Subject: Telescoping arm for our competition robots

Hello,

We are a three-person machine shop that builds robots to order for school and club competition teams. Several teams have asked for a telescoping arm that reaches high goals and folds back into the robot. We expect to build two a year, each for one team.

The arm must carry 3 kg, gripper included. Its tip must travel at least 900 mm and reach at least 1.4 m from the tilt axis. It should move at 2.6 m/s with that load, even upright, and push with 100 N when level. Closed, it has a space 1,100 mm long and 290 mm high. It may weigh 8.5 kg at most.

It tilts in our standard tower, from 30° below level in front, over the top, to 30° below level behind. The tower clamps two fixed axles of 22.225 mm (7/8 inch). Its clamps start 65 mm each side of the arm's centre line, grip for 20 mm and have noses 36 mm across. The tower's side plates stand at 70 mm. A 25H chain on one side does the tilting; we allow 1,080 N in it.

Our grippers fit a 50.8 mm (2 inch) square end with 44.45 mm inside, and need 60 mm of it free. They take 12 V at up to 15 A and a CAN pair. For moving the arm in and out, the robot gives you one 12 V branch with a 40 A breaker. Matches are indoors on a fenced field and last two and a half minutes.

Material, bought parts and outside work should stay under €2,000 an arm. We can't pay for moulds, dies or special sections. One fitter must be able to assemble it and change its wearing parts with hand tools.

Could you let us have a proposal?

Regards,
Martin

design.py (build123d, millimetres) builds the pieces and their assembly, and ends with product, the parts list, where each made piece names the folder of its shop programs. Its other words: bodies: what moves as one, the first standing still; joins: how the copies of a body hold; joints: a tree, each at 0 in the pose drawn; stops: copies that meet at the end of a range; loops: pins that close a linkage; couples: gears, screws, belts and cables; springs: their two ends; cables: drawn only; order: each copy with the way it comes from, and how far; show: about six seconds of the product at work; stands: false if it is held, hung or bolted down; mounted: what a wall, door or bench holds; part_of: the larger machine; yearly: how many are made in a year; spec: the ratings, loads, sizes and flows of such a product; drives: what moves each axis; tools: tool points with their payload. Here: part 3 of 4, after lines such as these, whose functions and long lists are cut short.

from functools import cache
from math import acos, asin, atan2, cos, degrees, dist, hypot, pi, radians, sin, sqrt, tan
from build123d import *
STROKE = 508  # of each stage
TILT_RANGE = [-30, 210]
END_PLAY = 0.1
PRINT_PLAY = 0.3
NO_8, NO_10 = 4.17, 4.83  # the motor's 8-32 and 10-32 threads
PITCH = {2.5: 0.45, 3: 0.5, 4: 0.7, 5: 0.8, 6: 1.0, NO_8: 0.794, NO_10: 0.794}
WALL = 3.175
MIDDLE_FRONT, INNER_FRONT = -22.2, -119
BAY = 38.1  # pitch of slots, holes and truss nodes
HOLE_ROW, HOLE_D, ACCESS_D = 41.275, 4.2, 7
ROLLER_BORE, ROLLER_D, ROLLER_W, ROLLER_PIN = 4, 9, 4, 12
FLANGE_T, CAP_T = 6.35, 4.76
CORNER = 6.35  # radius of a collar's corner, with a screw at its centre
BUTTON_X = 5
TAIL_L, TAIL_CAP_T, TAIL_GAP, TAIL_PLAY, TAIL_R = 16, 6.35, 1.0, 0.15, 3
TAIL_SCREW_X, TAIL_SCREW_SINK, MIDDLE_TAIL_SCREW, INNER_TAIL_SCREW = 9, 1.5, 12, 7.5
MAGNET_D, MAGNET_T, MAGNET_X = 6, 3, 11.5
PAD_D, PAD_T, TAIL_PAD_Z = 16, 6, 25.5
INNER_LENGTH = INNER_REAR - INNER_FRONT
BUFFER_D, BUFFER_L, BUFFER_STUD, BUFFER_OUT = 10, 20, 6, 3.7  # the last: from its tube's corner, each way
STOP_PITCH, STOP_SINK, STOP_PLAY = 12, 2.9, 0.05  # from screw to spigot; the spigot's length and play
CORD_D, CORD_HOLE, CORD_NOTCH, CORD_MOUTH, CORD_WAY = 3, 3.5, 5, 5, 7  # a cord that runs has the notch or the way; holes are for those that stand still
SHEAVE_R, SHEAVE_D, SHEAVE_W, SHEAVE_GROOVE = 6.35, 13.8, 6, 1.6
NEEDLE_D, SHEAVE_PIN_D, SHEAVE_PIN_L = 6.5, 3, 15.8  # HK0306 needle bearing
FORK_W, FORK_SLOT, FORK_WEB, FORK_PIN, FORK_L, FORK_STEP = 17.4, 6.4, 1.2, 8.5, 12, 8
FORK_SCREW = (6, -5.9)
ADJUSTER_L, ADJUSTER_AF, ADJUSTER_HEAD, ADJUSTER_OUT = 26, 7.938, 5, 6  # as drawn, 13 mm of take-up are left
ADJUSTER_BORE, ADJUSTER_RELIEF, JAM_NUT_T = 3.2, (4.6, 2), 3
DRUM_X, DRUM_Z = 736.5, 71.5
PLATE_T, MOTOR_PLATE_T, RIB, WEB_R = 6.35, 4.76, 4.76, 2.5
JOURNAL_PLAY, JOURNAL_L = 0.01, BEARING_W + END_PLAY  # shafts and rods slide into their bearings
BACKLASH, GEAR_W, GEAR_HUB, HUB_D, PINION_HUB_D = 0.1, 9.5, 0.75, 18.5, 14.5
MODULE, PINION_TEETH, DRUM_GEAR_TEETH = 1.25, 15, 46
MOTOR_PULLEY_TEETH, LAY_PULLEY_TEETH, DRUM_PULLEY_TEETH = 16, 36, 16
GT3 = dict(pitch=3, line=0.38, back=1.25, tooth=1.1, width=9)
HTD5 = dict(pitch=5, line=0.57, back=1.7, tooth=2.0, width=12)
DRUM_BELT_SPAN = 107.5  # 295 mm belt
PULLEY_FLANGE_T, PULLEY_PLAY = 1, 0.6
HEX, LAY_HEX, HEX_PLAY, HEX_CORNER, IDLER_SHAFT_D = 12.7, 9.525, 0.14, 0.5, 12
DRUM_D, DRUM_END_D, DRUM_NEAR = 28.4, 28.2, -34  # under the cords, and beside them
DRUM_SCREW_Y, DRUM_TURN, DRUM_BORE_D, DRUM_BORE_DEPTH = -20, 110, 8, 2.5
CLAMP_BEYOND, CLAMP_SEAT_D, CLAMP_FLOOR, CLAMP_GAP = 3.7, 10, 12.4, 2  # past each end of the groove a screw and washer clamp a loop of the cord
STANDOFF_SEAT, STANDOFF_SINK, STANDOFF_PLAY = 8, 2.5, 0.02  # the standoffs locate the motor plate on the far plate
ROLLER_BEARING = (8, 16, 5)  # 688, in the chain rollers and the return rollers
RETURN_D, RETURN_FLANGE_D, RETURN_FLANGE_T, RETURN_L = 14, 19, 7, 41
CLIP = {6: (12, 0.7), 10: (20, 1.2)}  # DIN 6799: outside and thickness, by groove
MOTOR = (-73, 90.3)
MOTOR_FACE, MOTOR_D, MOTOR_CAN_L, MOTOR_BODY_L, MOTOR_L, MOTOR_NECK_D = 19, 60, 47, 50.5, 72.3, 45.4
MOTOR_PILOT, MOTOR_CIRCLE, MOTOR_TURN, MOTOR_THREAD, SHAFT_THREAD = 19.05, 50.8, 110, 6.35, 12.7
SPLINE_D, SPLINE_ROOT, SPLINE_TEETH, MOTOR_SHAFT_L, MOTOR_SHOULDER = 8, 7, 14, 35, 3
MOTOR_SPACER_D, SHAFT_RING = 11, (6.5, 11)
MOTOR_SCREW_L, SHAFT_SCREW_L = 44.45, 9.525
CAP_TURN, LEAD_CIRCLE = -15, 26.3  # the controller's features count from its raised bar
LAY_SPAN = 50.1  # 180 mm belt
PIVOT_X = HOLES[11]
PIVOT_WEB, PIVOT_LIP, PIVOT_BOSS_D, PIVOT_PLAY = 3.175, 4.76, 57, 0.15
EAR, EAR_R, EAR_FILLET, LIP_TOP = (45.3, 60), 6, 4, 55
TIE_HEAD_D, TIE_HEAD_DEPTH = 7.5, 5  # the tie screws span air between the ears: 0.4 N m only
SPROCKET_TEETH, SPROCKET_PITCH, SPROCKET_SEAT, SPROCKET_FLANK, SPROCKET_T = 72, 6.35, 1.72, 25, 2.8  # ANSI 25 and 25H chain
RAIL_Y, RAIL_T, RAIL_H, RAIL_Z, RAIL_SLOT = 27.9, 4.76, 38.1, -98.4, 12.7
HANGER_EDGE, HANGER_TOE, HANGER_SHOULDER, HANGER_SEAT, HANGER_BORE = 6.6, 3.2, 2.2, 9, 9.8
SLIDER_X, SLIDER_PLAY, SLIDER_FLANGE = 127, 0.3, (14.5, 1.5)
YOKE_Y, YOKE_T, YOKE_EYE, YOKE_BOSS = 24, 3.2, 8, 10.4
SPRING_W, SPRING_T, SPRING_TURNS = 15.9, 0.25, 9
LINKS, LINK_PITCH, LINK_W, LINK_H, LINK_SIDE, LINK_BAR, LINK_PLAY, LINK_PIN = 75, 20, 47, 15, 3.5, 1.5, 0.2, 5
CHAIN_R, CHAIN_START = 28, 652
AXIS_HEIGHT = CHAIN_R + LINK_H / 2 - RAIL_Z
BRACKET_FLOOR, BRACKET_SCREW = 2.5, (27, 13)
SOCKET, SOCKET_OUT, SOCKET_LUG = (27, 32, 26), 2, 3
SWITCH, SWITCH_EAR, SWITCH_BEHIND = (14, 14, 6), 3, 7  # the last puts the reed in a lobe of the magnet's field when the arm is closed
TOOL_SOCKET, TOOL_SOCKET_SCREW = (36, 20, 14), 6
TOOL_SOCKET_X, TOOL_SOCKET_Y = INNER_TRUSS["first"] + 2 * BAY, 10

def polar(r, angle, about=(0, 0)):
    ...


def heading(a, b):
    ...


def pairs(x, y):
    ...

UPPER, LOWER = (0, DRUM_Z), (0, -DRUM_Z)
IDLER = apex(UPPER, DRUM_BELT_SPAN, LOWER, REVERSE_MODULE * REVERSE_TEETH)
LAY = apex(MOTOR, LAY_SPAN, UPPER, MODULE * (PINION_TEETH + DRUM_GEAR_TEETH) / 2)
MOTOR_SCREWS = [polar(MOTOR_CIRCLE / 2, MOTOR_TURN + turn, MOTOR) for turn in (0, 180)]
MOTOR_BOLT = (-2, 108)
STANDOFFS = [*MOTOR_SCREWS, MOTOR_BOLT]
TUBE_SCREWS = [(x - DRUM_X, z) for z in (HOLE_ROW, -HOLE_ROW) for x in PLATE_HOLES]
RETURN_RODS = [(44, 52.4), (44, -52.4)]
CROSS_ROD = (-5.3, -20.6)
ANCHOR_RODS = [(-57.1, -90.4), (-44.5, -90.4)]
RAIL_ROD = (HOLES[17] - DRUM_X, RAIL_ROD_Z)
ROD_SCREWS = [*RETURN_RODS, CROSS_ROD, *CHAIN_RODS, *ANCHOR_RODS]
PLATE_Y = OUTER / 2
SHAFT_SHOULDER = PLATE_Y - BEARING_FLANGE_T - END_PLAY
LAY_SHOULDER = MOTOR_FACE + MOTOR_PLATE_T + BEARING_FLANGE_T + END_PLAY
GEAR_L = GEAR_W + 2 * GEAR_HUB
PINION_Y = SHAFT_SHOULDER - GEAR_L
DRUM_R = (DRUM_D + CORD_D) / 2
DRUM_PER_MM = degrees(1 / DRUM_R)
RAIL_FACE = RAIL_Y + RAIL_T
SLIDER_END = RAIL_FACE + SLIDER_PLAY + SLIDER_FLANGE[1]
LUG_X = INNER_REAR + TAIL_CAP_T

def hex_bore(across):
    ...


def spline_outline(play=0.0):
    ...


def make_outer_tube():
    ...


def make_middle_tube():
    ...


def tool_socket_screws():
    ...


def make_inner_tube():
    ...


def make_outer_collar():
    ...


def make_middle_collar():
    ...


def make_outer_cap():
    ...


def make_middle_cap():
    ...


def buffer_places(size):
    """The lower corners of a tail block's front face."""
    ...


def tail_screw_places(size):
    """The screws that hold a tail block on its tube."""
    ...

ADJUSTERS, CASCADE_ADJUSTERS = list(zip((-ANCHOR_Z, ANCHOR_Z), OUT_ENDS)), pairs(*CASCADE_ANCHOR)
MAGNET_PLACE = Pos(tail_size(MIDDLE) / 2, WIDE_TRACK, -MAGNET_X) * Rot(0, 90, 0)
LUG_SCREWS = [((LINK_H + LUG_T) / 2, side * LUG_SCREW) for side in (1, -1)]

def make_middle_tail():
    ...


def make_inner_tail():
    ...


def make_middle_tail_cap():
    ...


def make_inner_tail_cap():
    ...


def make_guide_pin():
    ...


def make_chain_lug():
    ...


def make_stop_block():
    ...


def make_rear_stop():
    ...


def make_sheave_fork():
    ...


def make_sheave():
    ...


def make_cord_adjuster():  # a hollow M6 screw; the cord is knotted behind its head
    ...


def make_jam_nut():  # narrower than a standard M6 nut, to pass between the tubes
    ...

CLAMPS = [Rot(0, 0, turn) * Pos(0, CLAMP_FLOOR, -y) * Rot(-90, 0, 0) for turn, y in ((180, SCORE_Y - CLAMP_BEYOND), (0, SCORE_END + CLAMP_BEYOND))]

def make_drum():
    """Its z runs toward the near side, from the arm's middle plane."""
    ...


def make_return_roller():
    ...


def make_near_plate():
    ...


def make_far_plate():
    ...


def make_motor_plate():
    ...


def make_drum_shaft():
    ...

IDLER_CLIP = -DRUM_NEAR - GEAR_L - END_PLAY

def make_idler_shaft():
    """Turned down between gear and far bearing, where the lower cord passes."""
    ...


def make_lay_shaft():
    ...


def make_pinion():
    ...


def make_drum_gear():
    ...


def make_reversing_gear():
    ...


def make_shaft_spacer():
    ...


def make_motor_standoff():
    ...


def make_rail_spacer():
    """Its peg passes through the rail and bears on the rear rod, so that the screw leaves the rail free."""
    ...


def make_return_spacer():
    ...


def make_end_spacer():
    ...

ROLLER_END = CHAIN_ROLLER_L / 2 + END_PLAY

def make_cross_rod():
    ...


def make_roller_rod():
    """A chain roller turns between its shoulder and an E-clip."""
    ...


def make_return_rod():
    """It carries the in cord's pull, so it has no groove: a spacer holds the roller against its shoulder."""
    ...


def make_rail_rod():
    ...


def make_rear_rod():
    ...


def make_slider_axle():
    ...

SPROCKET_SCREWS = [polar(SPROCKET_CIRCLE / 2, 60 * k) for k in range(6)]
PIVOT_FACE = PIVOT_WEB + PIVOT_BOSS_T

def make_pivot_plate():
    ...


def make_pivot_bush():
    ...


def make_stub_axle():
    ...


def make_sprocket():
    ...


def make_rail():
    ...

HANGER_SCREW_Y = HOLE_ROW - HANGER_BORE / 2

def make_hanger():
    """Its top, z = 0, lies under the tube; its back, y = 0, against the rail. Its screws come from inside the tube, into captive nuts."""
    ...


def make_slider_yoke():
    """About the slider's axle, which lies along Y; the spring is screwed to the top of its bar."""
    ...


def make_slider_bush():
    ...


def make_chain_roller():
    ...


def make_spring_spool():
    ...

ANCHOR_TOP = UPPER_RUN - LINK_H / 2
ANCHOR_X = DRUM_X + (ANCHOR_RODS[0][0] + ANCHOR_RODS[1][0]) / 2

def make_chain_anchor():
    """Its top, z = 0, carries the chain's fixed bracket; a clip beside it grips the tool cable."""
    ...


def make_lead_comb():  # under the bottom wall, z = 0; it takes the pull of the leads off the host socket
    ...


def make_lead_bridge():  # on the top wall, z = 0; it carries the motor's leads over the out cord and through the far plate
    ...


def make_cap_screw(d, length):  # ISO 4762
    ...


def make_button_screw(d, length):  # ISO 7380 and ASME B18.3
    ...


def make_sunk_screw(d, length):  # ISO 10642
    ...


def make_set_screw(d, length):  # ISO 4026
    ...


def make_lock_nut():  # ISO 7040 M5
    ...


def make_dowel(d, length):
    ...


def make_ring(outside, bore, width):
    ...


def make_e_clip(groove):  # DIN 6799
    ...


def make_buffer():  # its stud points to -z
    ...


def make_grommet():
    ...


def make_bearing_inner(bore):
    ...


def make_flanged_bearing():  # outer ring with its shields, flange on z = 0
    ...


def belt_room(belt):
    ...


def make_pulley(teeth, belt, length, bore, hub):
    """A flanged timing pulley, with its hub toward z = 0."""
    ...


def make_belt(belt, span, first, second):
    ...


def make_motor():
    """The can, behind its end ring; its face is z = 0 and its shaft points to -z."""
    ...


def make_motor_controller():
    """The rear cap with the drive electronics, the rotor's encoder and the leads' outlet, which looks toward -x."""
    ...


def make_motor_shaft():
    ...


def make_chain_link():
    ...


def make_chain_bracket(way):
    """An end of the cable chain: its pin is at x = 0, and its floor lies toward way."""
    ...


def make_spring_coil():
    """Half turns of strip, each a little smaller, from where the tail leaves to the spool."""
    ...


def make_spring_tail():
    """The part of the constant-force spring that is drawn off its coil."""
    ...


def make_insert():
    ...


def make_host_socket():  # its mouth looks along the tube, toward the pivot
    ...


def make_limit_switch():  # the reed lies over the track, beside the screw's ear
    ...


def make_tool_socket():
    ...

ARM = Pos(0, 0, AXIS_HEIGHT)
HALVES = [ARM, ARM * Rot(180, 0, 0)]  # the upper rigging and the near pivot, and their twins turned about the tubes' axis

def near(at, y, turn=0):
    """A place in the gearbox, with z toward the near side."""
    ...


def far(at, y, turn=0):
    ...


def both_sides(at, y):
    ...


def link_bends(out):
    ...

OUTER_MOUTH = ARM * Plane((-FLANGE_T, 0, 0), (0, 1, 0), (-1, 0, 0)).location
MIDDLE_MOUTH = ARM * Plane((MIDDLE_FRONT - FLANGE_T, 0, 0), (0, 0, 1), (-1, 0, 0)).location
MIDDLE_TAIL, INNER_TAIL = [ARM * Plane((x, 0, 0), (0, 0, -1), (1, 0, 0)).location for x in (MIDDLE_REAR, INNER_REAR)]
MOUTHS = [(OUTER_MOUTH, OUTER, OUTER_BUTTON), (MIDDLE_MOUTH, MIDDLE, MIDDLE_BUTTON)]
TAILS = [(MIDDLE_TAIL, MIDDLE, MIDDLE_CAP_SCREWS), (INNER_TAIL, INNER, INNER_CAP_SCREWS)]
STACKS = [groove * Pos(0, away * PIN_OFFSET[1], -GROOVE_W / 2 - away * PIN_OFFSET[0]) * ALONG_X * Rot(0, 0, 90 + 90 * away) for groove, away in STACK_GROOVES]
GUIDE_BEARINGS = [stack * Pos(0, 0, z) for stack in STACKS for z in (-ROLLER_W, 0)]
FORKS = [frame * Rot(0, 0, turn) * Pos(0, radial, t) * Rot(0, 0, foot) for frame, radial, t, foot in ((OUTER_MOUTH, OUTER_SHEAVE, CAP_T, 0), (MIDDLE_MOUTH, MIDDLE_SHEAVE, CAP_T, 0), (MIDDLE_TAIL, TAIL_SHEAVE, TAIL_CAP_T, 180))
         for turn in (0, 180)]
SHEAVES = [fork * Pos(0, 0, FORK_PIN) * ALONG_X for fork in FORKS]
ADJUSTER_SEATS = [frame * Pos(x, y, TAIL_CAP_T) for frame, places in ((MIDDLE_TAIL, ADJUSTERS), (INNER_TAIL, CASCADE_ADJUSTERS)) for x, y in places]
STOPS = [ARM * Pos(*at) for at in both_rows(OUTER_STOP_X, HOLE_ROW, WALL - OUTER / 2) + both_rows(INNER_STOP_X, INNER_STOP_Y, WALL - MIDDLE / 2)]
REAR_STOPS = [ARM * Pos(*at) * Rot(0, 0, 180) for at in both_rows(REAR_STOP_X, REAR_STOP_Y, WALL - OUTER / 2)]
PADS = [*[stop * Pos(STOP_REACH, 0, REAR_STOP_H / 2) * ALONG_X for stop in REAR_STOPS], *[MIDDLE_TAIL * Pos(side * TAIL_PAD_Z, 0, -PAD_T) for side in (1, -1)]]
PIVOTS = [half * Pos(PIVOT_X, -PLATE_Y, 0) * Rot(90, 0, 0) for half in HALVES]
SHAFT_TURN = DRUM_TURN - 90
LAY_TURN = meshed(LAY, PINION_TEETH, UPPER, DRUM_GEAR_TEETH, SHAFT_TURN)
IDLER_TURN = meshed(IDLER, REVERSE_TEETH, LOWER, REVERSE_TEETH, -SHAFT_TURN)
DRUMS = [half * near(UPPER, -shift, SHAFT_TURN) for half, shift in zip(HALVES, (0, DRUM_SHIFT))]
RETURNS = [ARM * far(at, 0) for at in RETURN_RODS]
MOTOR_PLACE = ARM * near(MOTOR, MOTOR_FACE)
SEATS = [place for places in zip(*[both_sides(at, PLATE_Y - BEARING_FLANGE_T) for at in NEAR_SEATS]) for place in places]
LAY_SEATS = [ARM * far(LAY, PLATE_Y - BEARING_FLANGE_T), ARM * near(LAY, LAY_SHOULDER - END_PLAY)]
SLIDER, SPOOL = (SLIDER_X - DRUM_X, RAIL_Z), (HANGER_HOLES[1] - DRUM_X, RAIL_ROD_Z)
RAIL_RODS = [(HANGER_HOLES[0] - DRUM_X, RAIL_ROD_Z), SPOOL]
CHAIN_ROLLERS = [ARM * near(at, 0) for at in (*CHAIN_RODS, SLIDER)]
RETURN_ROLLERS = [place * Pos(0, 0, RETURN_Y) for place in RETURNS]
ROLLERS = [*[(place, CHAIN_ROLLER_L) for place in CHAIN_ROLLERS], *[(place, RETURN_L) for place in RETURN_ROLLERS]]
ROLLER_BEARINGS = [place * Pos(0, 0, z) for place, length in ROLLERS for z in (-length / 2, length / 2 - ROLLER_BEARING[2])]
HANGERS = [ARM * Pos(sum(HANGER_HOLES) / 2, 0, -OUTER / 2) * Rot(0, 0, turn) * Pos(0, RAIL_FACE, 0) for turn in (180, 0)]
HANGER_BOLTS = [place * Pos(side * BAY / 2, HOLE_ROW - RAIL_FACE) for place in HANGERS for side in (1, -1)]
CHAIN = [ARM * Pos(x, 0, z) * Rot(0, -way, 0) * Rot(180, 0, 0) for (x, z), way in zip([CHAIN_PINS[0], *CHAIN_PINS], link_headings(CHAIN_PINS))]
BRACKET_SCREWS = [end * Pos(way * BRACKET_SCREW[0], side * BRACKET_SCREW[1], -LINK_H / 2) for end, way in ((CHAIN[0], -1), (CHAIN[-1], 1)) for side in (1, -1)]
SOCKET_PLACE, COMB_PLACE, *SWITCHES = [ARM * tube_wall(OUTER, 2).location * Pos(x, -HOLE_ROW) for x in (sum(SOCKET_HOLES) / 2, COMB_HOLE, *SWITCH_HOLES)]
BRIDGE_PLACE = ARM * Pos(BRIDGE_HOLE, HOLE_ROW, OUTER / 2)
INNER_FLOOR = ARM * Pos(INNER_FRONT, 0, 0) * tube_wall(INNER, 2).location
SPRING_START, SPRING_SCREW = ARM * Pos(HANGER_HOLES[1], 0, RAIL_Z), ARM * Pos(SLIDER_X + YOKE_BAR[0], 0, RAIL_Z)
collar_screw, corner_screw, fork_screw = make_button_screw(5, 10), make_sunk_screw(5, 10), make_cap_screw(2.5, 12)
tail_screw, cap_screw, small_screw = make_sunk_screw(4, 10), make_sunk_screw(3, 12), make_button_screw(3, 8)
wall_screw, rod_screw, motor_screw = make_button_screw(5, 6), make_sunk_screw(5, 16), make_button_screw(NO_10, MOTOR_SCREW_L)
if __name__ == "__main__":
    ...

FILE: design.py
    guide_inner, guide_outer, guide_pin = make_ring(5.6, ROLLER_BORE, ROLLER_W), make_ring(ROLLER_D, 5.7, ROLLER_W), make_guide_pin()
    fork, sheave, needles, sheave_pin = make_sheave_fork(), make_sheave(), make_ring(NEEDLE_D, SHEAVE_PIN_D + 0.04, SHEAVE_W), make_dowel(SHEAVE_PIN_D, SHEAVE_PIN_L)
    stop, rear_stop, buffer, pad = make_stop_block(), make_rear_stop(), make_buffer(), make_ring(PAD_D, 0, PAD_T)
    adjuster, jam_nut, stop_screw, rear_screw = make_cord_adjuster(), make_jam_nut(), make_button_screw(4, 10), make_button_screw(5, 12)
    socket_screw, sprocket_screw, lock_nut = make_sunk_screw(3, 8), make_button_screw(4, 12), make_lock_nut()
    clamp_screw, small_washer = make_button_screw(4, 8), make_ring(9, 4.3, 0.8)
    pivot_plate, pivot_bush, stub, tie_screw = make_pivot_plate(), make_pivot_bush(), make_stub_axle(), make_cap_screw(4, 100)
    shaft_outer, shaft_inner, lay_outer, lay_inner = make_flanged_bearing(), make_bearing_inner(HEX), make_flanged_bearing(), make_bearing_inner(LAY_HEX)
    drum, drum_shaft, drum_screw, reversing_gear = make_drum(), make_drum_shaft(), make_set_screw(5, 5), make_reversing_gear()
    drum_pulley = make_pulley(DRUM_PULLEY_TEETH, HTD5, SHAFT_SHOULDER + DRUM_NEAR, hex_bore(HEX), HUB_D)
    lay_pulley = make_pulley(LAY_PULLEY_TEETH, GT3, PINION_Y - LAY_SHOULDER, hex_bore(LAY_HEX), HUB_D)
    motor_pulley = make_pulley(MOTOR_PULLEY_TEETH, GT3, PINION_Y - MOTOR_FACE - MOTOR_SHOULDER, spline_outline(0.03), MOTOR_SPACER_D)
    motor_belt, drum_belt = make_belt(GT3, LAY_SPAN, MOTOR_PULLEY_TEETH, LAY_PULLEY_TEETH), make_belt(HTD5, DRUM_BELT_SPAN, DRUM_PULLEY_TEETH, DRUM_PULLEY_TEETH)
    standoff, cross_rod, roller_rod, rod_clip = make_motor_standoff(), make_cross_rod(), make_roller_rod(), make_e_clip(6)
    return_rod, return_roller, return_spacer = make_return_rod(), make_return_roller(), make_return_spacer()
    rail, rail_rod, rail_spacer, rail_screw, hanger = make_rail(), make_rail_rod(), make_rail_spacer(), make_sunk_screw(5, 40), make_hanger()
    hanger_screw, front_screw = make_button_screw(5, 20), make_cap_screw(5, 20)
    slider_screw, slider_bush, washer = make_cap_screw(5, 12), make_slider_bush(), make_ring(10, 5.3, 1)
    chain_roller, roller_inner, roller_outer = make_chain_roller(), make_ring(10.6, *ROLLER_BEARING[::2]), make_ring(ROLLER_BEARING[1], 10.7, ROLLER_BEARING[2])
    link, insert, switch = make_chain_link(), make_insert(), make_limit_switch()
    assembly = Compound(children=[
        ARM * make_outer_tube(),  # Outer tube-1
        ARM * Pos(MIDDLE_FRONT, 0, 0) * make_middle_tube(),  # Middle tube-1
        ARM * Pos(INNER_FRONT, 0, 0) * make_inner_tube(),  # Inner tube-1
        OUTER_MOUTH * make_outer_collar(),  # Outer collar-1
        OUTER_MOUTH * make_outer_cap(),  # Outer cap-1
        MIDDLE_MOUTH * make_middle_collar(),  # Middle collar-1
        MIDDLE_MOUTH * make_middle_cap(),  # Middle cap-1
        *[frame * Pos(x, y, CAP_T) * corner_screw for frame, size, _ in MOUTHS for x, y in pairs(*[size / 2 - CORNER] * 2)],  # Corner screw
        *[frame * Rot(0, 0, turn) * Pos(x, size / 2, -FLANGE_T - BUTTON_X) * Rot(-90, 0, 0) * collar_screw for frame, size, button in MOUTHS for turn in (0, 180) for x in (button, -button)],  # Collar screw
        MIDDLE_TAIL * make_middle_tail(),  # Middle tail-1
        MIDDLE_TAIL * make_middle_tail_cap(),  # Middle tail cap-1
        INNER_TAIL * make_inner_tail(),  # Inner tail-1
        INNER_TAIL * make_inner_tail_cap(),  # Inner tail cap-1
        *[frame * place * Pos(0, 0, -TAIL_SCREW_SINK) * tail_screw for frame, size, _ in TAILS for place in tail_screw_places(size)],  # Tail screw
        *[frame * Pos(x, y, TAIL_CAP_T) * cap_screw for frame, _, places in TAILS for x, y in places],  # Tail cap screw
        *[stack * guide_pin for stack in STACKS],  # Guide pin
        *[place * guide_inner for place in GUIDE_BEARINGS],  # Guide bearing inner
        *[place * guide_outer for place in GUIDE_BEARINGS],  # Guide bearing outer
        *[place * fork for place in FORKS],  # Sheave fork
        *[place * Pos(side * FORK_SCREW[0], FORK_SCREW[1], FORK_STEP) * fork_screw for place in FORKS for side in (1, -1)],  # Fork screw
        *[place * Pos(0, 0, -SHEAVE_W / 2) * sheave for place in SHEAVES],  # Sheave
        *[place * Pos(0, 0, -SHEAVE_W / 2) * needles for place in SHEAVES],  # Needle bearing
        *[place * Pos(0, 0, -SHEAVE_PIN_L / 2) * sheave_pin for place in SHEAVES],  # Sheave pin
        *[place * Pos(0, 0, ADJUSTER_OUT) * adjuster for place in ADJUSTER_SEATS],  # Cord adjuster
        *[place * jam_nut for place in ADJUSTER_SEATS],  # Jam nut
        MIDDLE_TAIL * MAGNET_PLACE * Pos(0, 0, -MAGNET_T) * make_ring(MAGNET_D, 0, MAGNET_T),  # Magnet-1
        *[place * stop for place in STOPS],  # Stop block
        *[place * rear_stop for place in REAR_STOPS],  # Rear stop
        *[frame * place * buffer for frame, size, _ in TAILS for place in buffer_places(size)],  # Stop buffer
        *[place * pad for place in PADS],  # Stop pad
        *[place * Pos(0, 0, -WALL) * Rot(180, 0, 0) * stop_screw for place in STOPS[:2]],  # Outer stop screw
        *[place * Pos(0, 0, -WALL) * Rot(180, 0, 0) * tail_screw for place in STOPS[2:]],  # Middle stop screw
        *[place * Pos(0, 0, -WALL) * Rot(180, 0, 0) * rear_screw for place in REAR_STOPS],  # Rear stop screw
        INNER_TAIL * make_grommet(),  # Grommet-1
        ARM * Pos(LUG_X, 0, -LINK_H / 2) * make_chain_lug(),  # Chain lug-1
        *[INNER_TAIL * Pos(x, y, 0) * Rot(180, 0, 0) * cap_screw for x, y in LUG_SCREWS],  # Lug screw
        *[place * pivot_plate for place in PIVOTS],  # Pivot plate
        *[place * pivot_bush for place in PIVOTS],  # Pivot bush
        *[place * stub for place in PIVOTS],  # Stub axle
        *[place * Pos(x, y, PIVOT_WEB) * wall_screw for place in PIVOTS for x, y in pairs(BAY, HOLE_ROW)],  # Pivot screw
        *[place * Pos(side * EAR[0], EAR[1], PIVOT_WEB - TIE_HEAD_DEPTH) * tie_screw for place in PIVOTS for side in (1, -1)],  # Tie screw
        PIVOTS[0] * Pos(0, 0, PIVOT_FACE) * make_sprocket(),  # Sprocket-1
        *[PIVOTS[0] * Pos(x, y, PIVOT_FACE + SPROCKET_T) * sprocket_screw for x, y in SPROCKET_SCREWS],  # Sprocket screw
        ARM * near((0, 0), -PLATE_Y) * make_near_plate(),  # Near plate-1
        ARM * near((0, 0), PLATE_Y + PLATE_T) * make_far_plate(),  # Far plate-1
        ARM * near((0, 0), MOTOR_FACE + MOTOR_PLATE_T) * make_motor_plate(),  # Motor plate-1
        *[place * corner_screw for at in TUBE_SCREWS for place in both_sides(at, PLATE_Y + PLATE_T)],  # Plate screw
        *[place * rod_screw for at in ROD_SCREWS for place in both_sides(at, PLATE_Y + PLATE_T)],  # Rod screw
        *[place * shaft_outer for place in SEATS],  # Shaft bearing outer
        *[place * shaft_inner for place in SEATS],  # Shaft bearing inner
        *[place * lay_outer for place in LAY_SEATS],  # Lay bearing outer
        *[place * lay_inner for place in LAY_SEATS],  # Lay bearing inner
        MOTOR_PLACE * make_motor(),  # Motor-1
        MOTOR_PLACE * Rot(0, 0, CAP_TURN) * make_motor_controller(),  # Motor controller-1
        MOTOR_PLACE * make_motor_shaft(),  # Motor shaft-1
        *[ARM * near(at, PLATE_Y + STANDOFF_SINK) * standoff for at in STANDOFFS],  # Motor standoff
        *[ARM * far(at, PLATE_Y + PLATE_T) * washer for at in MOTOR_SCREWS],  # Motor washer
        *[ARM * far(at, PLATE_Y + PLATE_T + 1) * motor_screw for at in MOTOR_SCREWS],  # Motor screw
        ARM * far(MOTOR_BOLT, PLATE_Y + PLATE_T) * make_sunk_screw(5, 45),  # Motor bolt-1
        ARM * near(MOTOR_BOLT, MOTOR_FACE) * lock_nut,  # Lock nut-1
        ARM * far(MOTOR, MOTOR_FACE + MOTOR_SHOULDER) * motor_pulley,  # Motor pulley-1
        ARM * far(MOTOR, PINION_Y) * make_end_spacer(),  # End spacer-1
        ARM * far(MOTOR, MOTOR_FACE + MOTOR_SHAFT_L + END_PLAY) * small_washer,  # Shaft washer-1
        ARM * far(MOTOR, MOTOR_FACE + MOTOR_SHAFT_L + END_PLAY + 0.8) * make_button_screw(NO_8, SHAFT_SCREW_L),  # Shaft screw-1
        ARM * near(MOTOR, PINION_Y - PULLEY_FLANGE_T - belt_room(GT3) / 2, heading(MOTOR, LAY)) * motor_belt,  # Motor belt-1

        ARM * near(LAY, 0, LAY_TURN) * make_lay_shaft(),  # Lay shaft-1
        ARM * far(LAY, LAY_SHOULDER, LAY_TURN) * lay_pulley,  # Lay pulley-1
        ARM * near(LAY, SHAFT_SHOULDER, LAY_TURN) * make_pinion(),  # Pinion-1
        ARM * near(UPPER, SHAFT_SHOULDER, SHAFT_TURN) * make_drum_gear(),  # Drum gear-1
        *[half * near(UPPER, 0, SHAFT_TURN) * drum_shaft for half in HALVES],  # Drum shaft
        *[place * drum for place in DRUMS],  # Drum
        *[place * Pos(0, HEX / 2 + 5, -DRUM_SCREW_Y) * Rot(-90, 0, 0) * drum_screw for place in DRUMS],  # Drum screw
        *[place * clamp * Pos(0, 0, CLAMP_GAP) * small_washer for place in DRUMS for clamp in CLAMPS],  # Cord washer
        *[place * clamp * Pos(0, 0, CLAMP_GAP + 0.8) * clamp_screw for place in DRUMS for clamp in CLAMPS],  # Cord screw
        ARM * near(IDLER, 0, IDLER_TURN) * make_idler_shaft(),  # Idler shaft-1
        ARM * near(IDLER, CLIP[10][1] + 0.05 - IDLER_CLIP) * make_e_clip(10),  # Idler clip-1
        *[ARM * far(at, -SHAFT_SHOULDER, turn) * drum_pulley for at, turn in ((UPPER, SHAFT_TURN), (IDLER, IDLER_TURN))],  # Drum pulley
        ARM * near(UPPER, DRUM_NEAR - PULLEY_FLANGE_T - belt_room(HTD5) / 2, heading(UPPER, IDLER)) * drum_belt,  # Drum belt-1
        *[ARM * near(at, DRUM_NEAR + GEAR_L, turn) * reversing_gear for at, turn in ((IDLER, IDLER_TURN), (LOWER, -SHAFT_TURN))],  # Reversing gear
        ARM * near(LOWER, DRUM_NEAR) * make_shaft_spacer(),  # Shaft spacer-1
        *[ARM * near(at, 0) * cross_rod for at in (CROSS_ROD, *ANCHOR_RODS)],  # Cross rod
        *[place * return_rod for place in RETURNS],  # Return rod
        *[place * return_roller for place in RETURN_ROLLERS],  # Return roller
        *[place * Pos(0, 0, RETURN_L / 2 + END_PLAY) * return_spacer for place in RETURN_ROLLERS],  # Return spacer
        *[place * roller_rod for place in CHAIN_ROLLERS[:2]],  # Roller rod
        *[place * Pos(0, 0, ROLLER_END + 0.025) * rod_clip for place in CHAIN_ROLLERS[:2]],  # Rod clip
        *[place * chain_roller for place in CHAIN_ROLLERS],  # Chain roller
        *[place * roller_inner for place in ROLLER_BEARINGS],  # Roller bearing inner
        *[place * roller_outer for place in ROLLER_BEARINGS],  # Roller bearing outer
        ARM * Pos(ANCHOR_X, 0, ANCHOR_TOP) * make_chain_anchor(),  # Chain anchor-1
        *[ARM * Pos(0, y, RAIL_Z) * Rot(90, 0, 0) * rail for y in (-RAIL_Y, RAIL_FACE)],  # Rail
        *[ARM * near(at, 0) * rail_rod for at in RAIL_RODS],  # Rail rod
        ARM * near(RAIL_ROD, 0) * make_rear_rod(),  # Rear rod-1
        *[place * rail_spacer for place in both_sides(RAIL_ROD, RAIL_Y)],  # Rail spacer
        *[place * rail_screw for place in both_sides(RAIL_ROD, PLATE_Y + PLATE_T)],  # Rail screw
        *[place * hanger for place in HANGERS],  # Hanger
        *[place * Pos(0, 0, WALL) * hanger_screw for place in HANGER_BOLTS],  # Hanger screw
        *[place * Pos(0, 0, -HANGER_SEAT) * Rot(180, 0, 0) * lock_nut for place in HANGER_BOLTS],  # Hanger nut
        *[place * front_screw for at in RAIL_RODS for place in both_sides(at, HANGER_SCREW_Y - 0.2)],  # Front rod screw
        ARM * near(SPOOL, 0) * make_spring_spool(),  # Spring spool-1
        ARM * near(SPOOL, SPRING_W / 2) * make_spring_coil(),  # Spring coil-1
        SPRING_START * make_spring_tail(),  # Spring tail-1
        ARM * Pos(SLIDER_X, 0, RAIL_Z) * make_slider_yoke(),  # Slider yoke-1
        ARM * near(SLIDER, 0) * make_slider_axle(),  # Slider axle-1
        *[place * slider_bush for place in both_sides(SLIDER, YOKE_Y + YOKE_T + PRINT_PLAY)],  # Slider bush
        *[place * washer for place in both_sides(SLIDER, SLIDER_END + END_PLAY)],  # Slider washer
        *[place * slider_screw for place in both_sides(SLIDER, SLIDER_END + END_PLAY + 1)],  # Slider screw
        *[place * insert for place in (*BRACKET_SCREWS[:2], SPRING_SCREW * Pos(0, 0, -SPRING_T))],  # Insert
        SPRING_SCREW * make_button_screw(3, 5),  # Spring screw-1
        CHAIN[0] * make_chain_bracket(-1),  # Fixed bracket-1
        *[place * link for place in CHAIN[1:-1]],  # Chain link
        CHAIN[-1] * make_chain_bracket(1),  # Moving bracket-1
        *[place * Pos(0, 0, BRACKET_FLOOR) * small_screw for place in BRACKET_SCREWS],  # Bracket screw
        SOCKET_PLACE * make_host_socket(),  # Host socket-1
        COMB_PLACE * make_lead_comb(),  # Lead comb-1
        BRIDGE_PLACE * make_lead_bridge(),  # Lead bridge-1
        *[place * switch for place in SWITCHES],  # Limit switch
        *[place * wall_screw for place in (*[SOCKET_PLACE * Pos(side * BAY / 2, 0, SOCKET_LUG) for side in (1, -1)], *[at * Pos(0, 0, SWITCH_EAR) for at in SWITCHES], *[at * Pos(0, 0, SOCKET_LUG) for at in (COMB_PLACE, BRIDGE_PLACE)])],  # Fitting screw
        INNER_FLOOR * Pos(TOOL_SOCKET_X, TOOL_SOCKET_Y, -WALL) * Rot(180, 0, 0) * make_tool_socket(),  # Tool socket-1
        *[INNER_FLOOR * Pos(x, y) * socket_screw for x, y in tool_socket_screws()],  # Tool socket screw
    ])

# ---------------------------------------------------------------- the product


def copies(name, first, last=None):
    return [f"{name}-{k}" for k in range(first, (last or first) + 1)]


def ones(*names):
    return [f"{name}-1" for name in names]


def xyz(place):
    return list(place.position)


def way(place, x, y, z):
    return list((place * Pos(x, y, z)).position - place.position)


def made(name, material, finish):
    return {name: {"folder": name.lower().replace(" ", "_"), "material": material, "finish": finish}}


def bought(what, finish, *names, **more):
    return {name: {"bought": what, "finish": finish, **more} for name in names}


def tapped(d, start, end):
    return {"male": False, "d": d, "pitch": PITCH[d], "from": list(start), "to": list(end)}


ALUMINIUM, HARD_ALUMINIUM, ACETAL = "aluminium 6061-T6", "aluminium 7075-T6", "acetal (POM)"
STAINLESS, GEAR_STEEL = "stainless steel 303", "alloy steel 42CrMo4"
BLACK, BLACK_STEEL, GEAR_GREY = "#2b2b29 plastic", "blackened steel", "#77756a steel"
MOTOR_NAME = "Falcon 500 brushless motor 12 V 780 W with Talon FX controller and encoder"
SPRING_NAME = "constant-force spring 15.9 x 0.25 x 700, 20 N"
PIECES = {}
for name in ("Outer tube", "Middle tube", "Inner tube", "Outer collar", "Outer cap", "Middle collar", "Middle cap", "Middle tail", "Middle tail cap", "Inner tail", "Inner tail cap", "Chain lug", "Stop block", "Rear stop", "Sheave fork",
             "Pivot plate", "Near plate", "Far plate", "Motor plate", "Motor standoff", "Drum", "Shaft spacer", "Cross rod", "Return roller", "Return spacer", "Roller rod", "Rail rod", "Rear rod", "Rail spacer", "Slider axle"):
    PIECES |= made(name, ALUMINIUM, "aluminium")
for name in ("Stub axle", "Lay shaft", "Drum shaft", "Idler shaft", "Return rod"):
    PIECES |= made(name, HARD_ALUMINIUM, "aluminium")
for name in ("End spacer", "Chain roller", "Rail", "Spring spool"):
    PIECES |= made(name, ACETAL, BLACK)
for name in ("Hanger", "Slider yoke", "Chain anchor", "Lead comb", "Lead bridge"):
    PIECES |= made(name, "PA12", "#333331 plastic")
PIECES |= made("Pivot bush", ACETAL, "#b4b4b0 plastic") | made("Slider bush", ACETAL, "#8c8c88 plastic") | made("Cord adjuster", "brass C360", "brass") | made("Jam nut", "brass C360", "brass")
PIECES |= made("Sheave", STAINLESS, "stainless steel") | made("Guide pin", STAINLESS, "stainless steel") | made("Pinion", GEAR_STEEL, GEAR_GREY) | made("Reversing gear", GEAR_STEEL, GEAR_GREY)
PIECES |= made("Sprocket", HARD_ALUMINIUM, "#41413f anodised aluminium") | made("Drum gear", HARD_ALUMINIUM, "#96947a anodised aluminium")
PIECES["Cord adjuster"]["threads"] = [tapped(6, (0, 0, -ADJUSTER_L), (0, 0, -ADJUSTER_RELIEF[1])) | {"male": True}]
PIECES["Jam nut"]["threads"] = [tapped(6, (0, 0, JAM_NUT_T), (0, 0, 0))]
for name, places in (("Middle tail cap", ADJUSTERS), ("Inner tail cap", CASCADE_ADJUSTERS)):
    PIECES[name]["threads"] = [tapped(6, (x, y, TAIL_CAP_T), (x, y, 0)) for x, y in places]
for what, finish, *names in (
        ("ISO10642 M5x10", "stainless steel", "Corner screw", "Plate screw"), ("ISO10642 M5x16", "stainless steel", "Rod screw"), ("ISO10642 M5x40", "stainless steel", "Rail screw"), ("ISO10642 M5x45", "stainless steel", "Motor bolt"),
        ("ISO10642 M4x10", BLACK_STEEL, "Tail screw", "Middle stop screw"), ("ISO10642 M3x12", BLACK_STEEL, "Tail cap screw", "Lug screw"), ("ISO10642 M3x8", BLACK_STEEL, "Tool socket screw"),
        ("ISO7380 M5x10", BLACK_STEEL, "Collar screw"), ("ISO7380 M5x6", BLACK_STEEL, "Pivot screw", "Fitting screw"), ("ISO7380 M4x10", BLACK_STEEL, "Outer stop screw"), ("ISO7380 M5x12", BLACK_STEEL, "Rear stop screw"),
        ("ISO7380 M5x20", "stainless steel", "Hanger screw"), ("ISO7380 M4x12", "stainless steel", "Sprocket screw"), ("ISO7380 M4x8", "stainless steel", "Cord screw"), ("ISO7380 M3x8", BLACK_STEEL, "Bracket screw"), ("ISO7380 M3x5", BLACK_STEEL, "Spring screw"),
        ("ISO4762 M2.5x12", "stainless steel", "Fork screw"), ("ISO4762 M4x100", "stainless steel", "Tie screw"), ("ISO4762 M5x12", "stainless steel", "Slider screw"), ("ISO4762 M5x20", "stainless steel", "Front rod screw"),
        ("ISO4026 M5x5", BLACK_STEEL, "Drum screw"), ("ISO7040 M5", "zinc steel", "Lock nut", "Hanger nut"), ("ISO7089 M5", "stainless steel", "Slider washer", "Motor washer"), ("ISO7089 M4", "stainless steel", "Shaft washer", "Cord washer"),
        ("DIN6799 6", "steel", "Rod clip"), ("DIN6799 10", "steel", "Idler clip"), ("INSERT M3x5", "brass", "Insert"),
        ("BEARING 684", "steel", "Guide bearing inner", "Guide bearing outer"), ("BEARING 688", "steel", "Roller bearing inner", "Roller bearing outer"), ("MAGNET 6x3", "nickel", "Magnet")):
    PIECES |= bought(what, finish, *names)
PIECES |= {
    **bought("flanged ball bearing FR8ZZ 12.7 x 28.575 x 7.94", "#8b887e steel", "Shaft bearing outer", material="steel", grams=14),
    **bought("flanged ball bearing FR8ZZ 12.7 x 28.575 x 7.94", "#8b887e steel", "Shaft bearing inner", material="steel", grams=7),
    **bought("flanged ball bearing 9.525 x 28.575 x 7.94", "#8b887e steel", "Lay bearing outer", material="steel", grams=14),
    **bought("flanged ball bearing 9.525 x 28.575 x 7.94", "#8b887e steel", "Lay bearing inner", material="steel", grams=10),
    **bought("hardened needle roller DIN 5402 3 x 15.8", "steel", "Sheave pin", material="bearing steel 100Cr6"),
    **bought("button head socket screw 10-32 x 1 3/4 inch", BLACK_STEEL, "Motor screw", material="steel", threads=[tapped(NO_10, (0, 0, 0), (0, 0, -MOTOR_SCREW_L)) | {"male": True}]),
    **bought("button head socket screw 8-32 x 3/8 inch", BLACK_STEEL, "Shaft screw", material="steel", threads=[tapped(NO_8, (0, 0, 0), (0, 0, -SHAFT_SCREW_L)) | {"male": True}]),
    **bought("needle roller bearing HK0306 3 x 6.5 x 6", "steel", "Needle bearing", material="steel", grams=1),
    **bought(MOTOR_NAME, "aluminium", "Motor", material="aluminium", grams=385, threads=[tapped(NO_10, (*polar(MOTOR_CIRCLE / 2, MOTOR_TURN + turn), 0), (*polar(MOTOR_CIRCLE / 2, MOTOR_TURN + turn), MOTOR_THREAD)) for turn in (0, 180)]),
    **bought(MOTOR_NAME, "#66676b paint", "Motor controller", material="aluminium", grams=90),
    **bought(MOTOR_NAME, "steel", "Motor shaft", material="steel", grams=25, threads=[tapped(NO_8, (0, 0, -MOTOR_SHAFT_L), (0, 0, SHAFT_THREAD - MOTOR_SHAFT_L))]),
    **bought("timing pulley GT3 3 mm, 16 teeth, spline bore", "steel", "Motor pulley", material="steel", grams=12),
    **bought("timing pulley GT3 3 mm, 36 teeth, 9.525 hexagon bore", "aluminium", "Lay pulley", material="aluminium", grams=25),
    **bought("timing pulley HTD 5 mm, 16 teeth, 12.7 hexagon bore", "#5a5a56 anodised aluminium", "Drum pulley", material="aluminium", grams=13),
    **bought("timing belt GT3 180-3M-9", "black rubber", "Motor belt", material="rubber", grams=4),
    **bought("timing belt HTD 295-5M-12", "#55534c rubber", "Drum belt", material="rubber", grams=13),
    **bought(SPRING_NAME, "stainless steel", "Spring coil", "Spring tail", material="stainless spring steel 301", flexible=True),
    **bought("cable chain link, pitch 20, 47 x 15, bend radius 28", "#444442 plastic", "Chain link", material="PA6", grams=3.8),
    **bought("cable chain end bracket with bores, 47 x 15", "#444442 plastic", "Fixed bracket", material="PA6", grams=4),
    **bought("cable chain end bracket with pins, 47 x 15", "#444442 plastic", "Moving bracket", material="PA6", grams=4),
    **bought("cable grommet for a 6 mm cable, 11 mm hole, 6.35 mm panel", "black rubber", "Grommet", material="rubber"),
    **bought("polyurethane buffer 10 x 20, 90 Shore A, with an M4 x 6 stud", "black rubber", "Stop buffer", material="rubber", grams=3, threads=[tapped(4, (0, 0, 0), (0, 0, -BUFFER_STUD)) | {"male": True}]),
    **bought("self-adhesive polyurethane pad 16 x 6, 95 Shore A", "black rubber", "Stop pad", material="rubber"),
    **bought("keyed socket with clip-in modules, 2 x 75 A, 2 x 15 A and 8 signal contacts", BLACK, "Host socket", material="PA6", grams=45),
    **bought("reed limit switch 30 V 0.5 A, flange mount", BLACK, "Limit switch", material="PA6", grams=5),
    **bought("keyed tool socket, 2 x 15 A and 2 signal contacts", BLACK, "Tool socket", material="PA6", grams=12, threads=[tapped(3, (x, 0, 0), (x, 0, 6)) for x in (TOOL_SOCKET_SCREW, -TOOL_SOCKET_SCREW)]),
}


def guides(block):
    """The pins and inner rings of the outer collar (0), middle collar (1), middle tail (2) or inner tail (3)."""
    return copies("Guide pin", 8 * block + 1, 8 * block + 8) + copies("Guide bearing inner", 16 * block + 1, 16 * block + 16)


def forks(pair):
    return [*copies("Sheave fork", 2 * pair + 1, 2 * pair + 2), *copies("Sheave pin", 2 * pair + 1, 2 * pair + 2), *copies("Fork screw", 4 * pair + 1, 4 * pair + 4)]


def inner_rings(*numbers):
    return [f"Shaft bearing inner-{k}" for k in numbers]


CARRIERS = ["outer stage", "middle stage", "middle stage", "inner stage"]
BODIES = {
    "tower": copies("Stub axle", 1, 2),
    "outer stage": [
        *ones("Outer tube", "Outer collar", "Outer cap", "Sprocket", "Near plate", "Far plate", "Motor plate", "Motor", "Motor controller", "Motor bolt", "Lock nut", "Motor belt", "Drum belt", "Chain anchor", "Fixed bracket", "Host socket", "Lead comb", "Lead bridge", "Rear rod", "Spring tail"),
        *guides(0), *forks(0), *copies("Roller bearing inner", 7, 10),
        *[copy for name, count in {"Corner screw": 4, "Collar screw": 4, "Stop block": 2, "Rear stop": 2, "Stop pad": 2, "Outer stop screw": 2, "Rear stop screw": 2, "Pivot plate": 2, "Pivot bush": 2, "Pivot screw": 8, "Tie screw": 4, "Sprocket screw": 6, "Plate screw": 8,
                                   "Rod screw": 14, "Shaft bearing outer": 6, "Lay bearing outer": 2, "Motor standoff": 3, "Motor screw": 2, "Motor washer": 2, "Cross rod": 3, "Return rod": 2, "Return spacer": 2,
                                   "Roller rod": 2, "Rod clip": 2, "Roller bearing inner": 4, "Rail": 2, "Rail rod": 2, "Rail spacer": 2, "Rail screw": 2, "Hanger": 2, "Hanger screw": 4, "Hanger nut": 4,
                                   "Front rod screw": 4, "Insert": 2, "Bracket screw": 2, "Limit switch": 3, "Fitting screw": 7}.items() for copy in copies(name, 1, count)]],
    "middle stage": [*ones("Middle tube", "Middle collar", "Middle cap", "Middle tail", "Middle tail cap", "Magnet"), *guides(1), *guides(2), *forks(1), *forks(2), *copies("Corner screw", 5, 8), *copies("Collar screw", 5, 8),
                     *copies("Tail screw", 1, 4), *copies("Tail cap screw", 1, 4), *copies("Cord adjuster", 1, 2), *copies("Jam nut", 1, 2), *copies("Stop block", 3, 4), *copies("Stop buffer", 1, 2), *copies("Stop pad", 3, 4), *copies("Middle stop screw", 1, 2)],
    "inner stage": [*ones("Inner tube", "Inner tail", "Inner tail cap", "Grommet", "Chain lug", "Moving bracket", "Tool socket"), *guides(3), *copies("Tail screw", 5, 8), *copies("Tail cap screw", 5, 6), *copies("Stop buffer", 3, 4),
                    *copies("Cord adjuster", 3, 6), *copies("Jam nut", 3, 6), *copies("Lug screw", 1, 2), *copies("Bracket screw", 3, 4), *copies("Tool socket screw", 1, 2)],
    "rotor": ones("Motor shaft", "Motor pulley", "End spacer", "Shaft washer", "Shaft screw"),
    "lay shaft": ones("Lay shaft", "Lay pulley", "Pinion") + copies("Lay bearing inner", 1, 2),
    "upper drum": ones("Drum shaft", "Drum", "Drum screw", "Drum gear", "Drum pulley") + copies("Cord screw", 1, 2) + copies("Cord washer", 1, 2) + inner_rings(1, 4),
    "idler shaft": ["Idler shaft-1", "Idler clip-1", "Drum pulley-2", "Reversing gear-1", *inner_rings(2, 5)],
    "lower drum": ["Drum shaft-2", "Drum-2", "Drum screw-2", "Reversing gear-2", "Shaft spacer-1", *copies("Cord screw", 3, 4), *copies("Cord washer", 3, 4), *inner_rings(3, 6)],
    "slider": [*ones("Slider yoke", "Slider axle", "Spring screw"), "Insert-3", *copies("Slider bush", 1, 2), *copies("Slider washer", 1, 2), *copies("Slider screw", 1, 2), *copies("Roller bearing inner", 5, 6)],
    "spring spool": ones("Spring spool", "Spring coil"),
    **{f"return roller {k}": [f"Return roller-{k}", *copies("Roller bearing outer", 2 * k + 5, 2 * k + 6)] for k in (1, 2)},
    **{f"chain roller {k}": [f"Chain roller-{k}", *copies("Roller bearing outer", 2 * k - 1, 2 * k)] for k in (1, 2, 3)},
    **{f"sheave {k}": [f"Sheave-{k}", f"Needle bearing-{k}"] for k in range(1, 7)},
    **{f"guide roller {k}": copies("Guide bearing outer", 2 * k - 1, 2 * k) for k in range(1, len(STACKS) + 1)},
    **{f"link {k}": [f"Chain link-{k}"] for k in range(1, LINKS + 1)},
}


def spins(body, on, place):
    return {"name": body, "type": "hinge", "on": on, "moves": body, "at": xyz(place), "axis": way(place, 0, 0, 1)}


BENDS = link_bends(0)
LINK_BEND = 2 * degrees(asin(LINK_PITCH / 2 / CHAIN_R))
JOINTS = [
    # The stubs and bushes are the arm's own; the host clamps the stubs, and its chain drives and holds the sprocket
    {"name": "tilt", "type": "hinge", "on": "tower", "moves": "outer stage", "at": [PIVOT_X, 0, AXIS_HEIGHT], "axis": [0, 1, 0], "range": TILT_RANGE, "hosted": True},
    {"name": "extend", "type": "slide", "on": "outer stage", "moves": "middle stage", "at": [0, 0, AXIS_HEIGHT], "axis": [-1, 0, 0], "range": [0, STROKE]},
    {"name": "cascade", "type": "slide", "on": "middle stage", "moves": "inner stage", "at": [MIDDLE_FRONT, 0, AXIS_HEIGHT], "axis": [-1, 0, 0], "range": [0, STROKE]},
    {"name": "slider", "type": "slide", "on": "outer stage", "moves": "slider", "at": xyz(CHAIN_ROLLERS[2]), "axis": [1, 0, 0], "range": [0, STROKE]},
    *[spins(body, "outer stage", ARM * near(at, y)) for body, at, y in (("rotor", MOTOR, MOTOR_FACE), ("lay shaft", LAY, PINION_Y), ("upper drum", UPPER, 0), ("idler shaft", IDLER, 0), ("lower drum", LOWER, 0), ("spring spool", SPOOL, 0))],
    *[spins(f"return roller {k}", "outer stage", place) for k, place in enumerate(RETURN_ROLLERS, 1)],
    *[spins(f"chain roller {k}", on, place) for k, (on, place) in enumerate(zip(("outer stage", "outer stage", "slider"), CHAIN_ROLLERS), 1)],
    *[spins(f"sheave {k + 1}", CARRIERS[k // 2], place) for k, place in enumerate(SHEAVES)],
    *[spins(f"guide roller {k + 1}", CARRIERS[k // 8], place) for k, place in enumerate(STACKS)],
    *[{"name": f"link {k + 1}", "type": "hinge", "on": f"link {k}" if k else "outer stage", "moves": f"link {k + 1}", "at": xyz(CHAIN[k + 1]), "axis": [0, -1, 0], "range": [-BENDS[k] - 0.01, LINK_BEND - BENDS[k] + 0.01], "limp": True} for k in range(LINKS)],
]
COUPLES = [  # sheaves, rollers and spool are turned by what runs over them, and have no couple
    {"follows": "upper drum", "drive": "extend", "ratio": DRUM_PER_MM, "cable": True},
    {"follows": "cascade", "drive": "extend", "ratio": 1, "cable": True},
    {"follows": "slider", "drive": "extend", "ratio": 1, "cable": True},  # pulled by the cable chain that the tool cable lies in
    {"follows": "lay shaft", "drive": "upper drum", "ratio": -DRUM_GEAR_TEETH / PINION_TEETH, "between": ["Pinion-1", "Drum gear-1"]},
    {"follows": "rotor", "drive": "lay shaft", "between": ["Motor pulley-1", "Lay pulley-1"], "belt": "Motor belt-1"},
    {"follows": "idler shaft", "drive": "upper drum", "between": ["Drum pulley-2", "Drum pulley-1"], "belt": "Drum belt-1"},
    {"follows": "lower drum", "drive": "idler shaft", "ratio": -1, "between": ["Reversing gear-2", "Reversing gear-1"]},
]
JOINS = [
    *[[f"Shaft bearing outer-{k}", plate, "press"] for k, plate in enumerate(3 * ["Near plate-1"] + 3 * ["Far plate-1"], 1)],
    *[[f"Lay bearing outer-{k}", plate, "press"] for k, plate in enumerate(ones("Far plate", "Motor plate"), 1)],
    *[[f"Needle bearing-{k}", f"Sheave-{k}", "press"] for k in range(1, 7)],
    *[[f"Sheave pin-{k}", f"Sheave fork-{k}", "press"] for k in range(1, 7)],
    *[[f"Pivot bush-{k}", f"Pivot plate-{k}", "press"] for k in (1, 2)],
    *[[f"Roller bearing outer-{k}", roller, "press"] for n, roller in enumerate(copies("Chain roller", 1, 3) + copies("Return roller", 1, 2), 1) for k in (2 * n - 1, 2 * n)],
    *[[f"Stop pad-{k}", f"Rear stop-{k}" if k < 3 else "Middle tail cap-1", "glue"] for k in range(1, 5)],
    *[[f"Insert-{k}", host, "press"] for k, host in enumerate(("Chain anchor-1", "Chain anchor-1", "Slider yoke-1"), 1)],  # melted in with a hot tip
    ["Magnet-1", "Middle tail-1", "glue"],
]

UP, DOWN, FRONT, REAR, NEAR, FAR = [0, 0, 1], [0, 0, -1], [-1, 0, 0], [1, 0, 0], [0, -1, 0], [0, 1, 0]


def put(what, source=None, travel=30):
    return {"put": [what] if isinstance(what, str) else what, **({"from": source, "travel": travel} if source else {})}


def group(name, *steps):
    return {"group": name, "steps": list(steps)}


def bearing(kind, k):
    return [f"{kind} bearing inner-{k}", f"{kind} bearing outer-{k}"]


def put_stacks(block, source):
    return put([f"@stack {k}" for k in range(8 * block + 1, 8 * block + 9)], source, 15)


def put_forks(pair, source):
    return [put([f"@fork {2 * pair + 1}", f"@fork {2 * pair + 2}"], source, 20), put(copies("Fork screw", 4 * pair + 1, 4 * pair + 4), source, 20)]


def put_stop(copy, along):
    """It comes along the tube, and its spigot drops into the wall."""
    return {"put": [copy], "path": [[0, 0, STOP_SINK + 1], [along, 0, 0]]}


def put_clamps(drum):
    return [put(f"{name}-{2 * drum + k}", way(DRUMS[drum] * clamp, 0, 0, 1), 15) for k, clamp in enumerate(CLAMPS, 1) for name in ("Cord washer", "Cord screw")]


def rod_screws(side):
    return [f"Rod screw-{2 * k + side}" for k in range(len(ROD_SCREWS))]


def every_other(name, first, last):
    return copies(name, first, last)[::2]


ORDER = [
    *[group(f"stack {k}", put(f"Guide pin-{k}"), put(bearing("Guide", 2 * k - 1), way(place, 0, 0, -1), 10), put(bearing("Guide", 2 * k), way(place, 0, 0, 1), 10)) for k, place in enumerate(STACKS, 1)],
    *[group(f"sheave {k}", put(f"Sheave-{k}"), put(f"Needle bearing-{k}", way(place, 0, 0, 1), 10)) for k, place in enumerate(SHEAVES, 1)],
    *[group(f"fork {k}", put(f"Sheave fork-{k}"), put(f"@sheave {k}", way(place, 0, 0, 1), 15), put(f"Sheave pin-{k}", way(place, 1, 0, 0), 20)) for k, place in enumerate(FORKS, 1)],
    *[group(f"rear stop {k}", put(f"Rear stop-{k}"), put(f"Stop pad-{k}", FRONT, 10)) for k in (1, 2)],
    *[group(f"adjuster {k}", put(f"Cord adjuster-{k}"), put(f"Jam nut-{k}", FRONT, 30)) for k in range(1, len(ADJUSTER_SEATS) + 1)],
    *[group(f"{name.lower()} mouth", put(f"{name} collar-1"), put_stacks(k, FRONT), put(f"{name} cap-1", FRONT, 15), put(copies("Corner screw", 4 * k + 1, 4 * k + 4), FRONT, 15), *put_forks(k, FRONT)) for k, name in enumerate(("Outer", "Middle"))],
    group("inner cap", put("Inner tail cap-1"), put("Grommet-1", REAR, 15), put("Chain lug-1", REAR), put(copies("Lug screw", 1, 2), FRONT, 20), put("Moving bracket-1", UP), put(copies("Bracket screw", 3, 4), UP)),
    group("inner stage", put("Inner tube-1"), put("Tool socket-1", FRONT, 120), put(copies("Tool socket screw", 1, 2), DOWN, 15), put("Inner tail-1", REAR), put(copies("Tail screw", 5, 6), way(INNER_TAIL, -1, 0, 0), 15),
          put(copies("Tail screw", 7, 8), way(INNER_TAIL, 1, 0, 0), 15), put(copies("Stop buffer", 3, 4), FRONT, 10), put_stacks(3, REAR), put("@inner cap", REAR), put(copies("Tail cap screw", 5, 6), REAR, 15),
          put([f"@adjuster {k}" for k in range(3, 7)], REAR)),
    group("middle cap", put("Middle tail cap-1"), put(copies("Stop pad", 3, 4), FRONT, 10), *put_forks(2, REAR)),
    group("middle stage", put("Middle tube-1"), *[put_stop(copy, -180) for copy in copies("Stop block", 3, 4)], put(copies("Middle stop screw", 1, 2), DOWN, 15), put("Middle tail-1", REAR), put("Magnet-1", DOWN, 10), put(copies("Tail screw", 1, 2), FAR, 15),
          put(copies("Tail screw", 3, 4), NEAR, 15), put(copies("Stop buffer", 1, 2), FRONT, 10), put("@inner stage", REAR, INNER_LENGTH + 20), put_stacks(2, REAR), put("@middle cap", REAR, 60), put(copies("Tail cap screw", 1, 4), REAR, 15),
          put(["@adjuster 1", "@adjuster 2"], REAR)),
    *[group(f"pivot {k}", put(f"Pivot plate-{k}"), put(f"Pivot bush-{k}", inside, 15), put(f"Stub axle-{k}", inside, 50)) for k, inside in ((1, FAR), (2, NEAR))],
    group("near plate", put("Near plate-1"), *[put(bearing("Shaft", k), FAR, 15) for k in (1, 2, 3)]),
    group("far plate", put("Far plate-1"), *[put(bearing("Shaft", k), NEAR, 15) for k in (4, 5, 6)], put(bearing("Lay", 1), NEAR, 15)),
    group("lay shaft", put("Lay shaft-1"), put("Lay pulley-1", NEAR), put("Pinion-1", FAR)),
    group("motor", put("Motor plate-1"), put(bearing("Lay", 2), FAR, 15), put(ones("Motor", "Motor controller", "Motor shaft"), NEAR, 45), *[put(copy, FAR, 40) for copy in ones("Motor pulley", "End spacer", "Shaft washer", "Shaft screw")],
          put("@lay shaft", FAR, 40), {"put": ["Motor belt-1"], "in_place": "wound"}),  # an endless belt: it goes on together with the lay pulley
    group("upper drum", put("Drum shaft-1"), put("Drum-1", NEAR, 110), put("Drum screw-1", way(DRUMS[0], 0, 1, 0), 15), *put_clamps(0), put("Drum gear-1", FAR, 40), put("Drum pulley-1", NEAR)),
    group("lower drum", put("Drum shaft-2"), put("Drum-2", FAR, 110), put("Drum screw-2", way(DRUMS[1], 0, 1, 0), 15), *put_clamps(1), put("Reversing gear-2", NEAR, 40), put("Shaft spacer-1", NEAR)),
    group("idler shaft", put("Idler shaft-1"), put("Idler clip-1", FRONT, 20), put("Reversing gear-1", NEAR, 40), put("Drum pulley-2", NEAR)),
    *[group(f"roller {k}", put(roller), put(bearing("Roller", 2 * k - 1), way(place, 0, 0, -1), 10), put(bearing("Roller", 2 * k), way(place, 0, 0, 1), 10))
      for k, (roller, (place, _)) in enumerate(zip(copies("Chain roller", 1, 3) + copies("Return roller", 1, 2), ROLLERS), 1)],
    *[group(f"roller rod {k}", put(f"Roller rod-{k}"), put(f"@roller {k}", NEAR, 80), put(f"Rod clip-{k}", FRONT, 12)) for k in (1, 2)],
    *[group(f"return rod {k}", put(f"Return rod-{k}"), put(f"@roller {k + 3}", FAR, 70), put(f"Return spacer-{k}", FAR)) for k in (1, 2)],
    group("anchor", put("Chain anchor-1"), put(copies("Insert", 1, 2), UP, 10), put("Fixed bracket-1", UP), put(copies("Bracket screw", 1, 2), UP), put(copies("Cross rod", 2, 3), NEAR, 110)),
    group("slider", put("Slider yoke-1"), put("Insert-3", UP, 10), put("@roller 3", REAR), put("Slider axle-1", NEAR, 70)),
    group("rails", put("Rail-1"), put(copies("Rail rod", 1, 2), FAR), put("Rail spacer-1", NEAR), put("Rear rod-1", FAR), put("Spring spool-1", FAR, 60), put("@slider", FAR, 60), {"put": ones("Spring coil", "Spring tail"), "in_place": "wound"}, put("Spring screw-1", UP), put("Rail-2", FAR), put("Rail spacer-2", FAR),
          *[put(f"{name}-{k}", side, 20) for k, side in ((1, NEAR), (2, FAR)) for name in ("Slider bush", "Slider washer", "Slider screw")]),
    put("Outer tube-1"),
    *[put_stop(copy, -160) for copy in copies("Stop block", 1, 2)], put(copies("Outer stop screw", 1, 2), DOWN, 15),
    put(copies("Hanger", 1, 2), DOWN), put(copies("Hanger nut", 1, 4), DOWN, 45), {"put": copies("Hanger screw", 1, 4), "path": [[0, 0, 22], [-70, 0, 0]]},  # tightened through the top wall's large holes
    put("@middle stage", REAR, INNER_LENGTH + 60),
    *[put_stop(f"@rear stop {k}", 45) for k in (1, 2)], put(copies("Rear stop screw", 1, 2), DOWN, 15),
    put("@outer mouth", FRONT, 140), put(copies("Collar screw", 1, 2), DOWN, 15), put(copies("Collar screw", 3, 4), UP, 15),
    put("@middle mouth", FRONT, 120), put(copies("Collar screw", 5, 6), FAR, 15), put(copies("Collar screw", 7, 8), NEAR, 15),
    put("@pivot 1", NEAR), put(copies("Pivot screw", 1, 4), NEAR, 15), put("@pivot 2", FAR), put(copies("Pivot screw", 5, 8), FAR, 15), put(copies("Tie screw", 1, 2), NEAR, 110), put(copies("Tie screw", 3, 4), FAR, 110),
    put("Sprocket-1", NEAR, 45), put(copies("Sprocket screw", 1, 6), NEAR, 15),
    put(["Host socket-1", *copies("Limit switch", 1, 3), "Lead comb-1"], DOWN), put(copies("Fitting screw", 1, 6), DOWN), put("Lead bridge-1", UP), put("Fitting screw-7", UP),
    put("@far plate", FAR), put(every_other("Plate screw", 2, 8), FAR, 15),
    {"put": ["@upper drum"], "path": [[0, -JOURNAL_L - 1, 0], [70, 0, 70]]}, put(copies("Motor standoff", 1, 3), NEAR), put("@motor", NEAR, 120), put(copies("Motor washer", 1, 2), FAR), put([*copies("Motor screw", 1, 2), "Motor bolt-1"], FAR, 50), put("Lock nut-1", NEAR, 10),
    put("@lower drum", NEAR, 120), put("@idler shaft", NEAR, 120), {"put": ["Drum belt-1"], "in_place": "wound"},  # an endless belt: it goes on together with both pulleys
    *[put(part, NEAR, 110) for part in ("Cross rod-1", "@return rod 1", "@return rod 2", "@roller rod 1", "@roller rod 2", "@anchor")], put(rod_screws(2), FAR, 20),
    put("@near plate", NEAR), put(every_other("Plate screw", 1, 7), NEAR, 15), put(rod_screws(1), NEAR, 20),
    put("@rails", DOWN, 60), put(every_other("Front rod screw", 1, 3), NEAR), put(every_other("Front rod screw", 2, 4), FAR),
    put("Rail screw-1", NEAR, 45), put("Rail screw-2", FAR, 45),
    *[{"put": [link], "in_place": "threaded"} for link in copies("Chain link", 1, LINKS)],  # snapped together, fed round the rollers and snapped into both brackets
]  # the cords are led through as each stage goes in, and tensioned last, the inner stage's through the tubes' side pockets; the steps leave them out


def cable(d, finish, points, half=ARM):
    """Points are (body, place, direction), from the tubes' axis."""
    return {"d": d, "finish": finish, "through": [[body, xyz(half * Pos(*at)), way(half, *toward)] for body, at, toward in points]}


def wrap(body, wheel, start, end, y_start, y_end):
    """A cord round a wheel of the gearbox, from one angle to another."""
    count, sense = int(abs(end - start) / 65) + 1, 1 if end > start else -1
    for k in range(count + 1):
        angle = start + (end - start) * k / count
        (x, z), (u, w) = polar(abs(wheel[2]), angle, wheel), polar(sense, angle + 90)
        yield body, (DRUM_X + x, y_start + (y_end - y_start) * k / count, z), (u, (y_end - y_start) / radians(abs(end - start)) / abs(wheel[2]), w)


def over_sheave(body, x, radial, toward, side):
    """A cord that comes along the outside toward the sheave at x, and leaves on the inside; side is the way out from the axis."""
    out = lambda r, ahead=0: (x + ahead, side[0] * r, side[1] * r)
    return [(body, out(radial + SHEAVE_R), (toward, 0, 0)), (body, out(radial, toward * SHEAVE_R), (0, -side[0], -side[1])), (body, out(radial - SHEAVE_R), (-toward, 0, 0))]


CORD = "#77706f HMPE plastic"
SHEAVE_AHEAD = FLANGE_T + CAP_T + FORK_PIN
DRUM_WHEEL, RETURN_WHEEL = (*UPPER, DRUM_R), (*RETURN_RODS[0], -(RETURN_D + CORD_D) / 2)
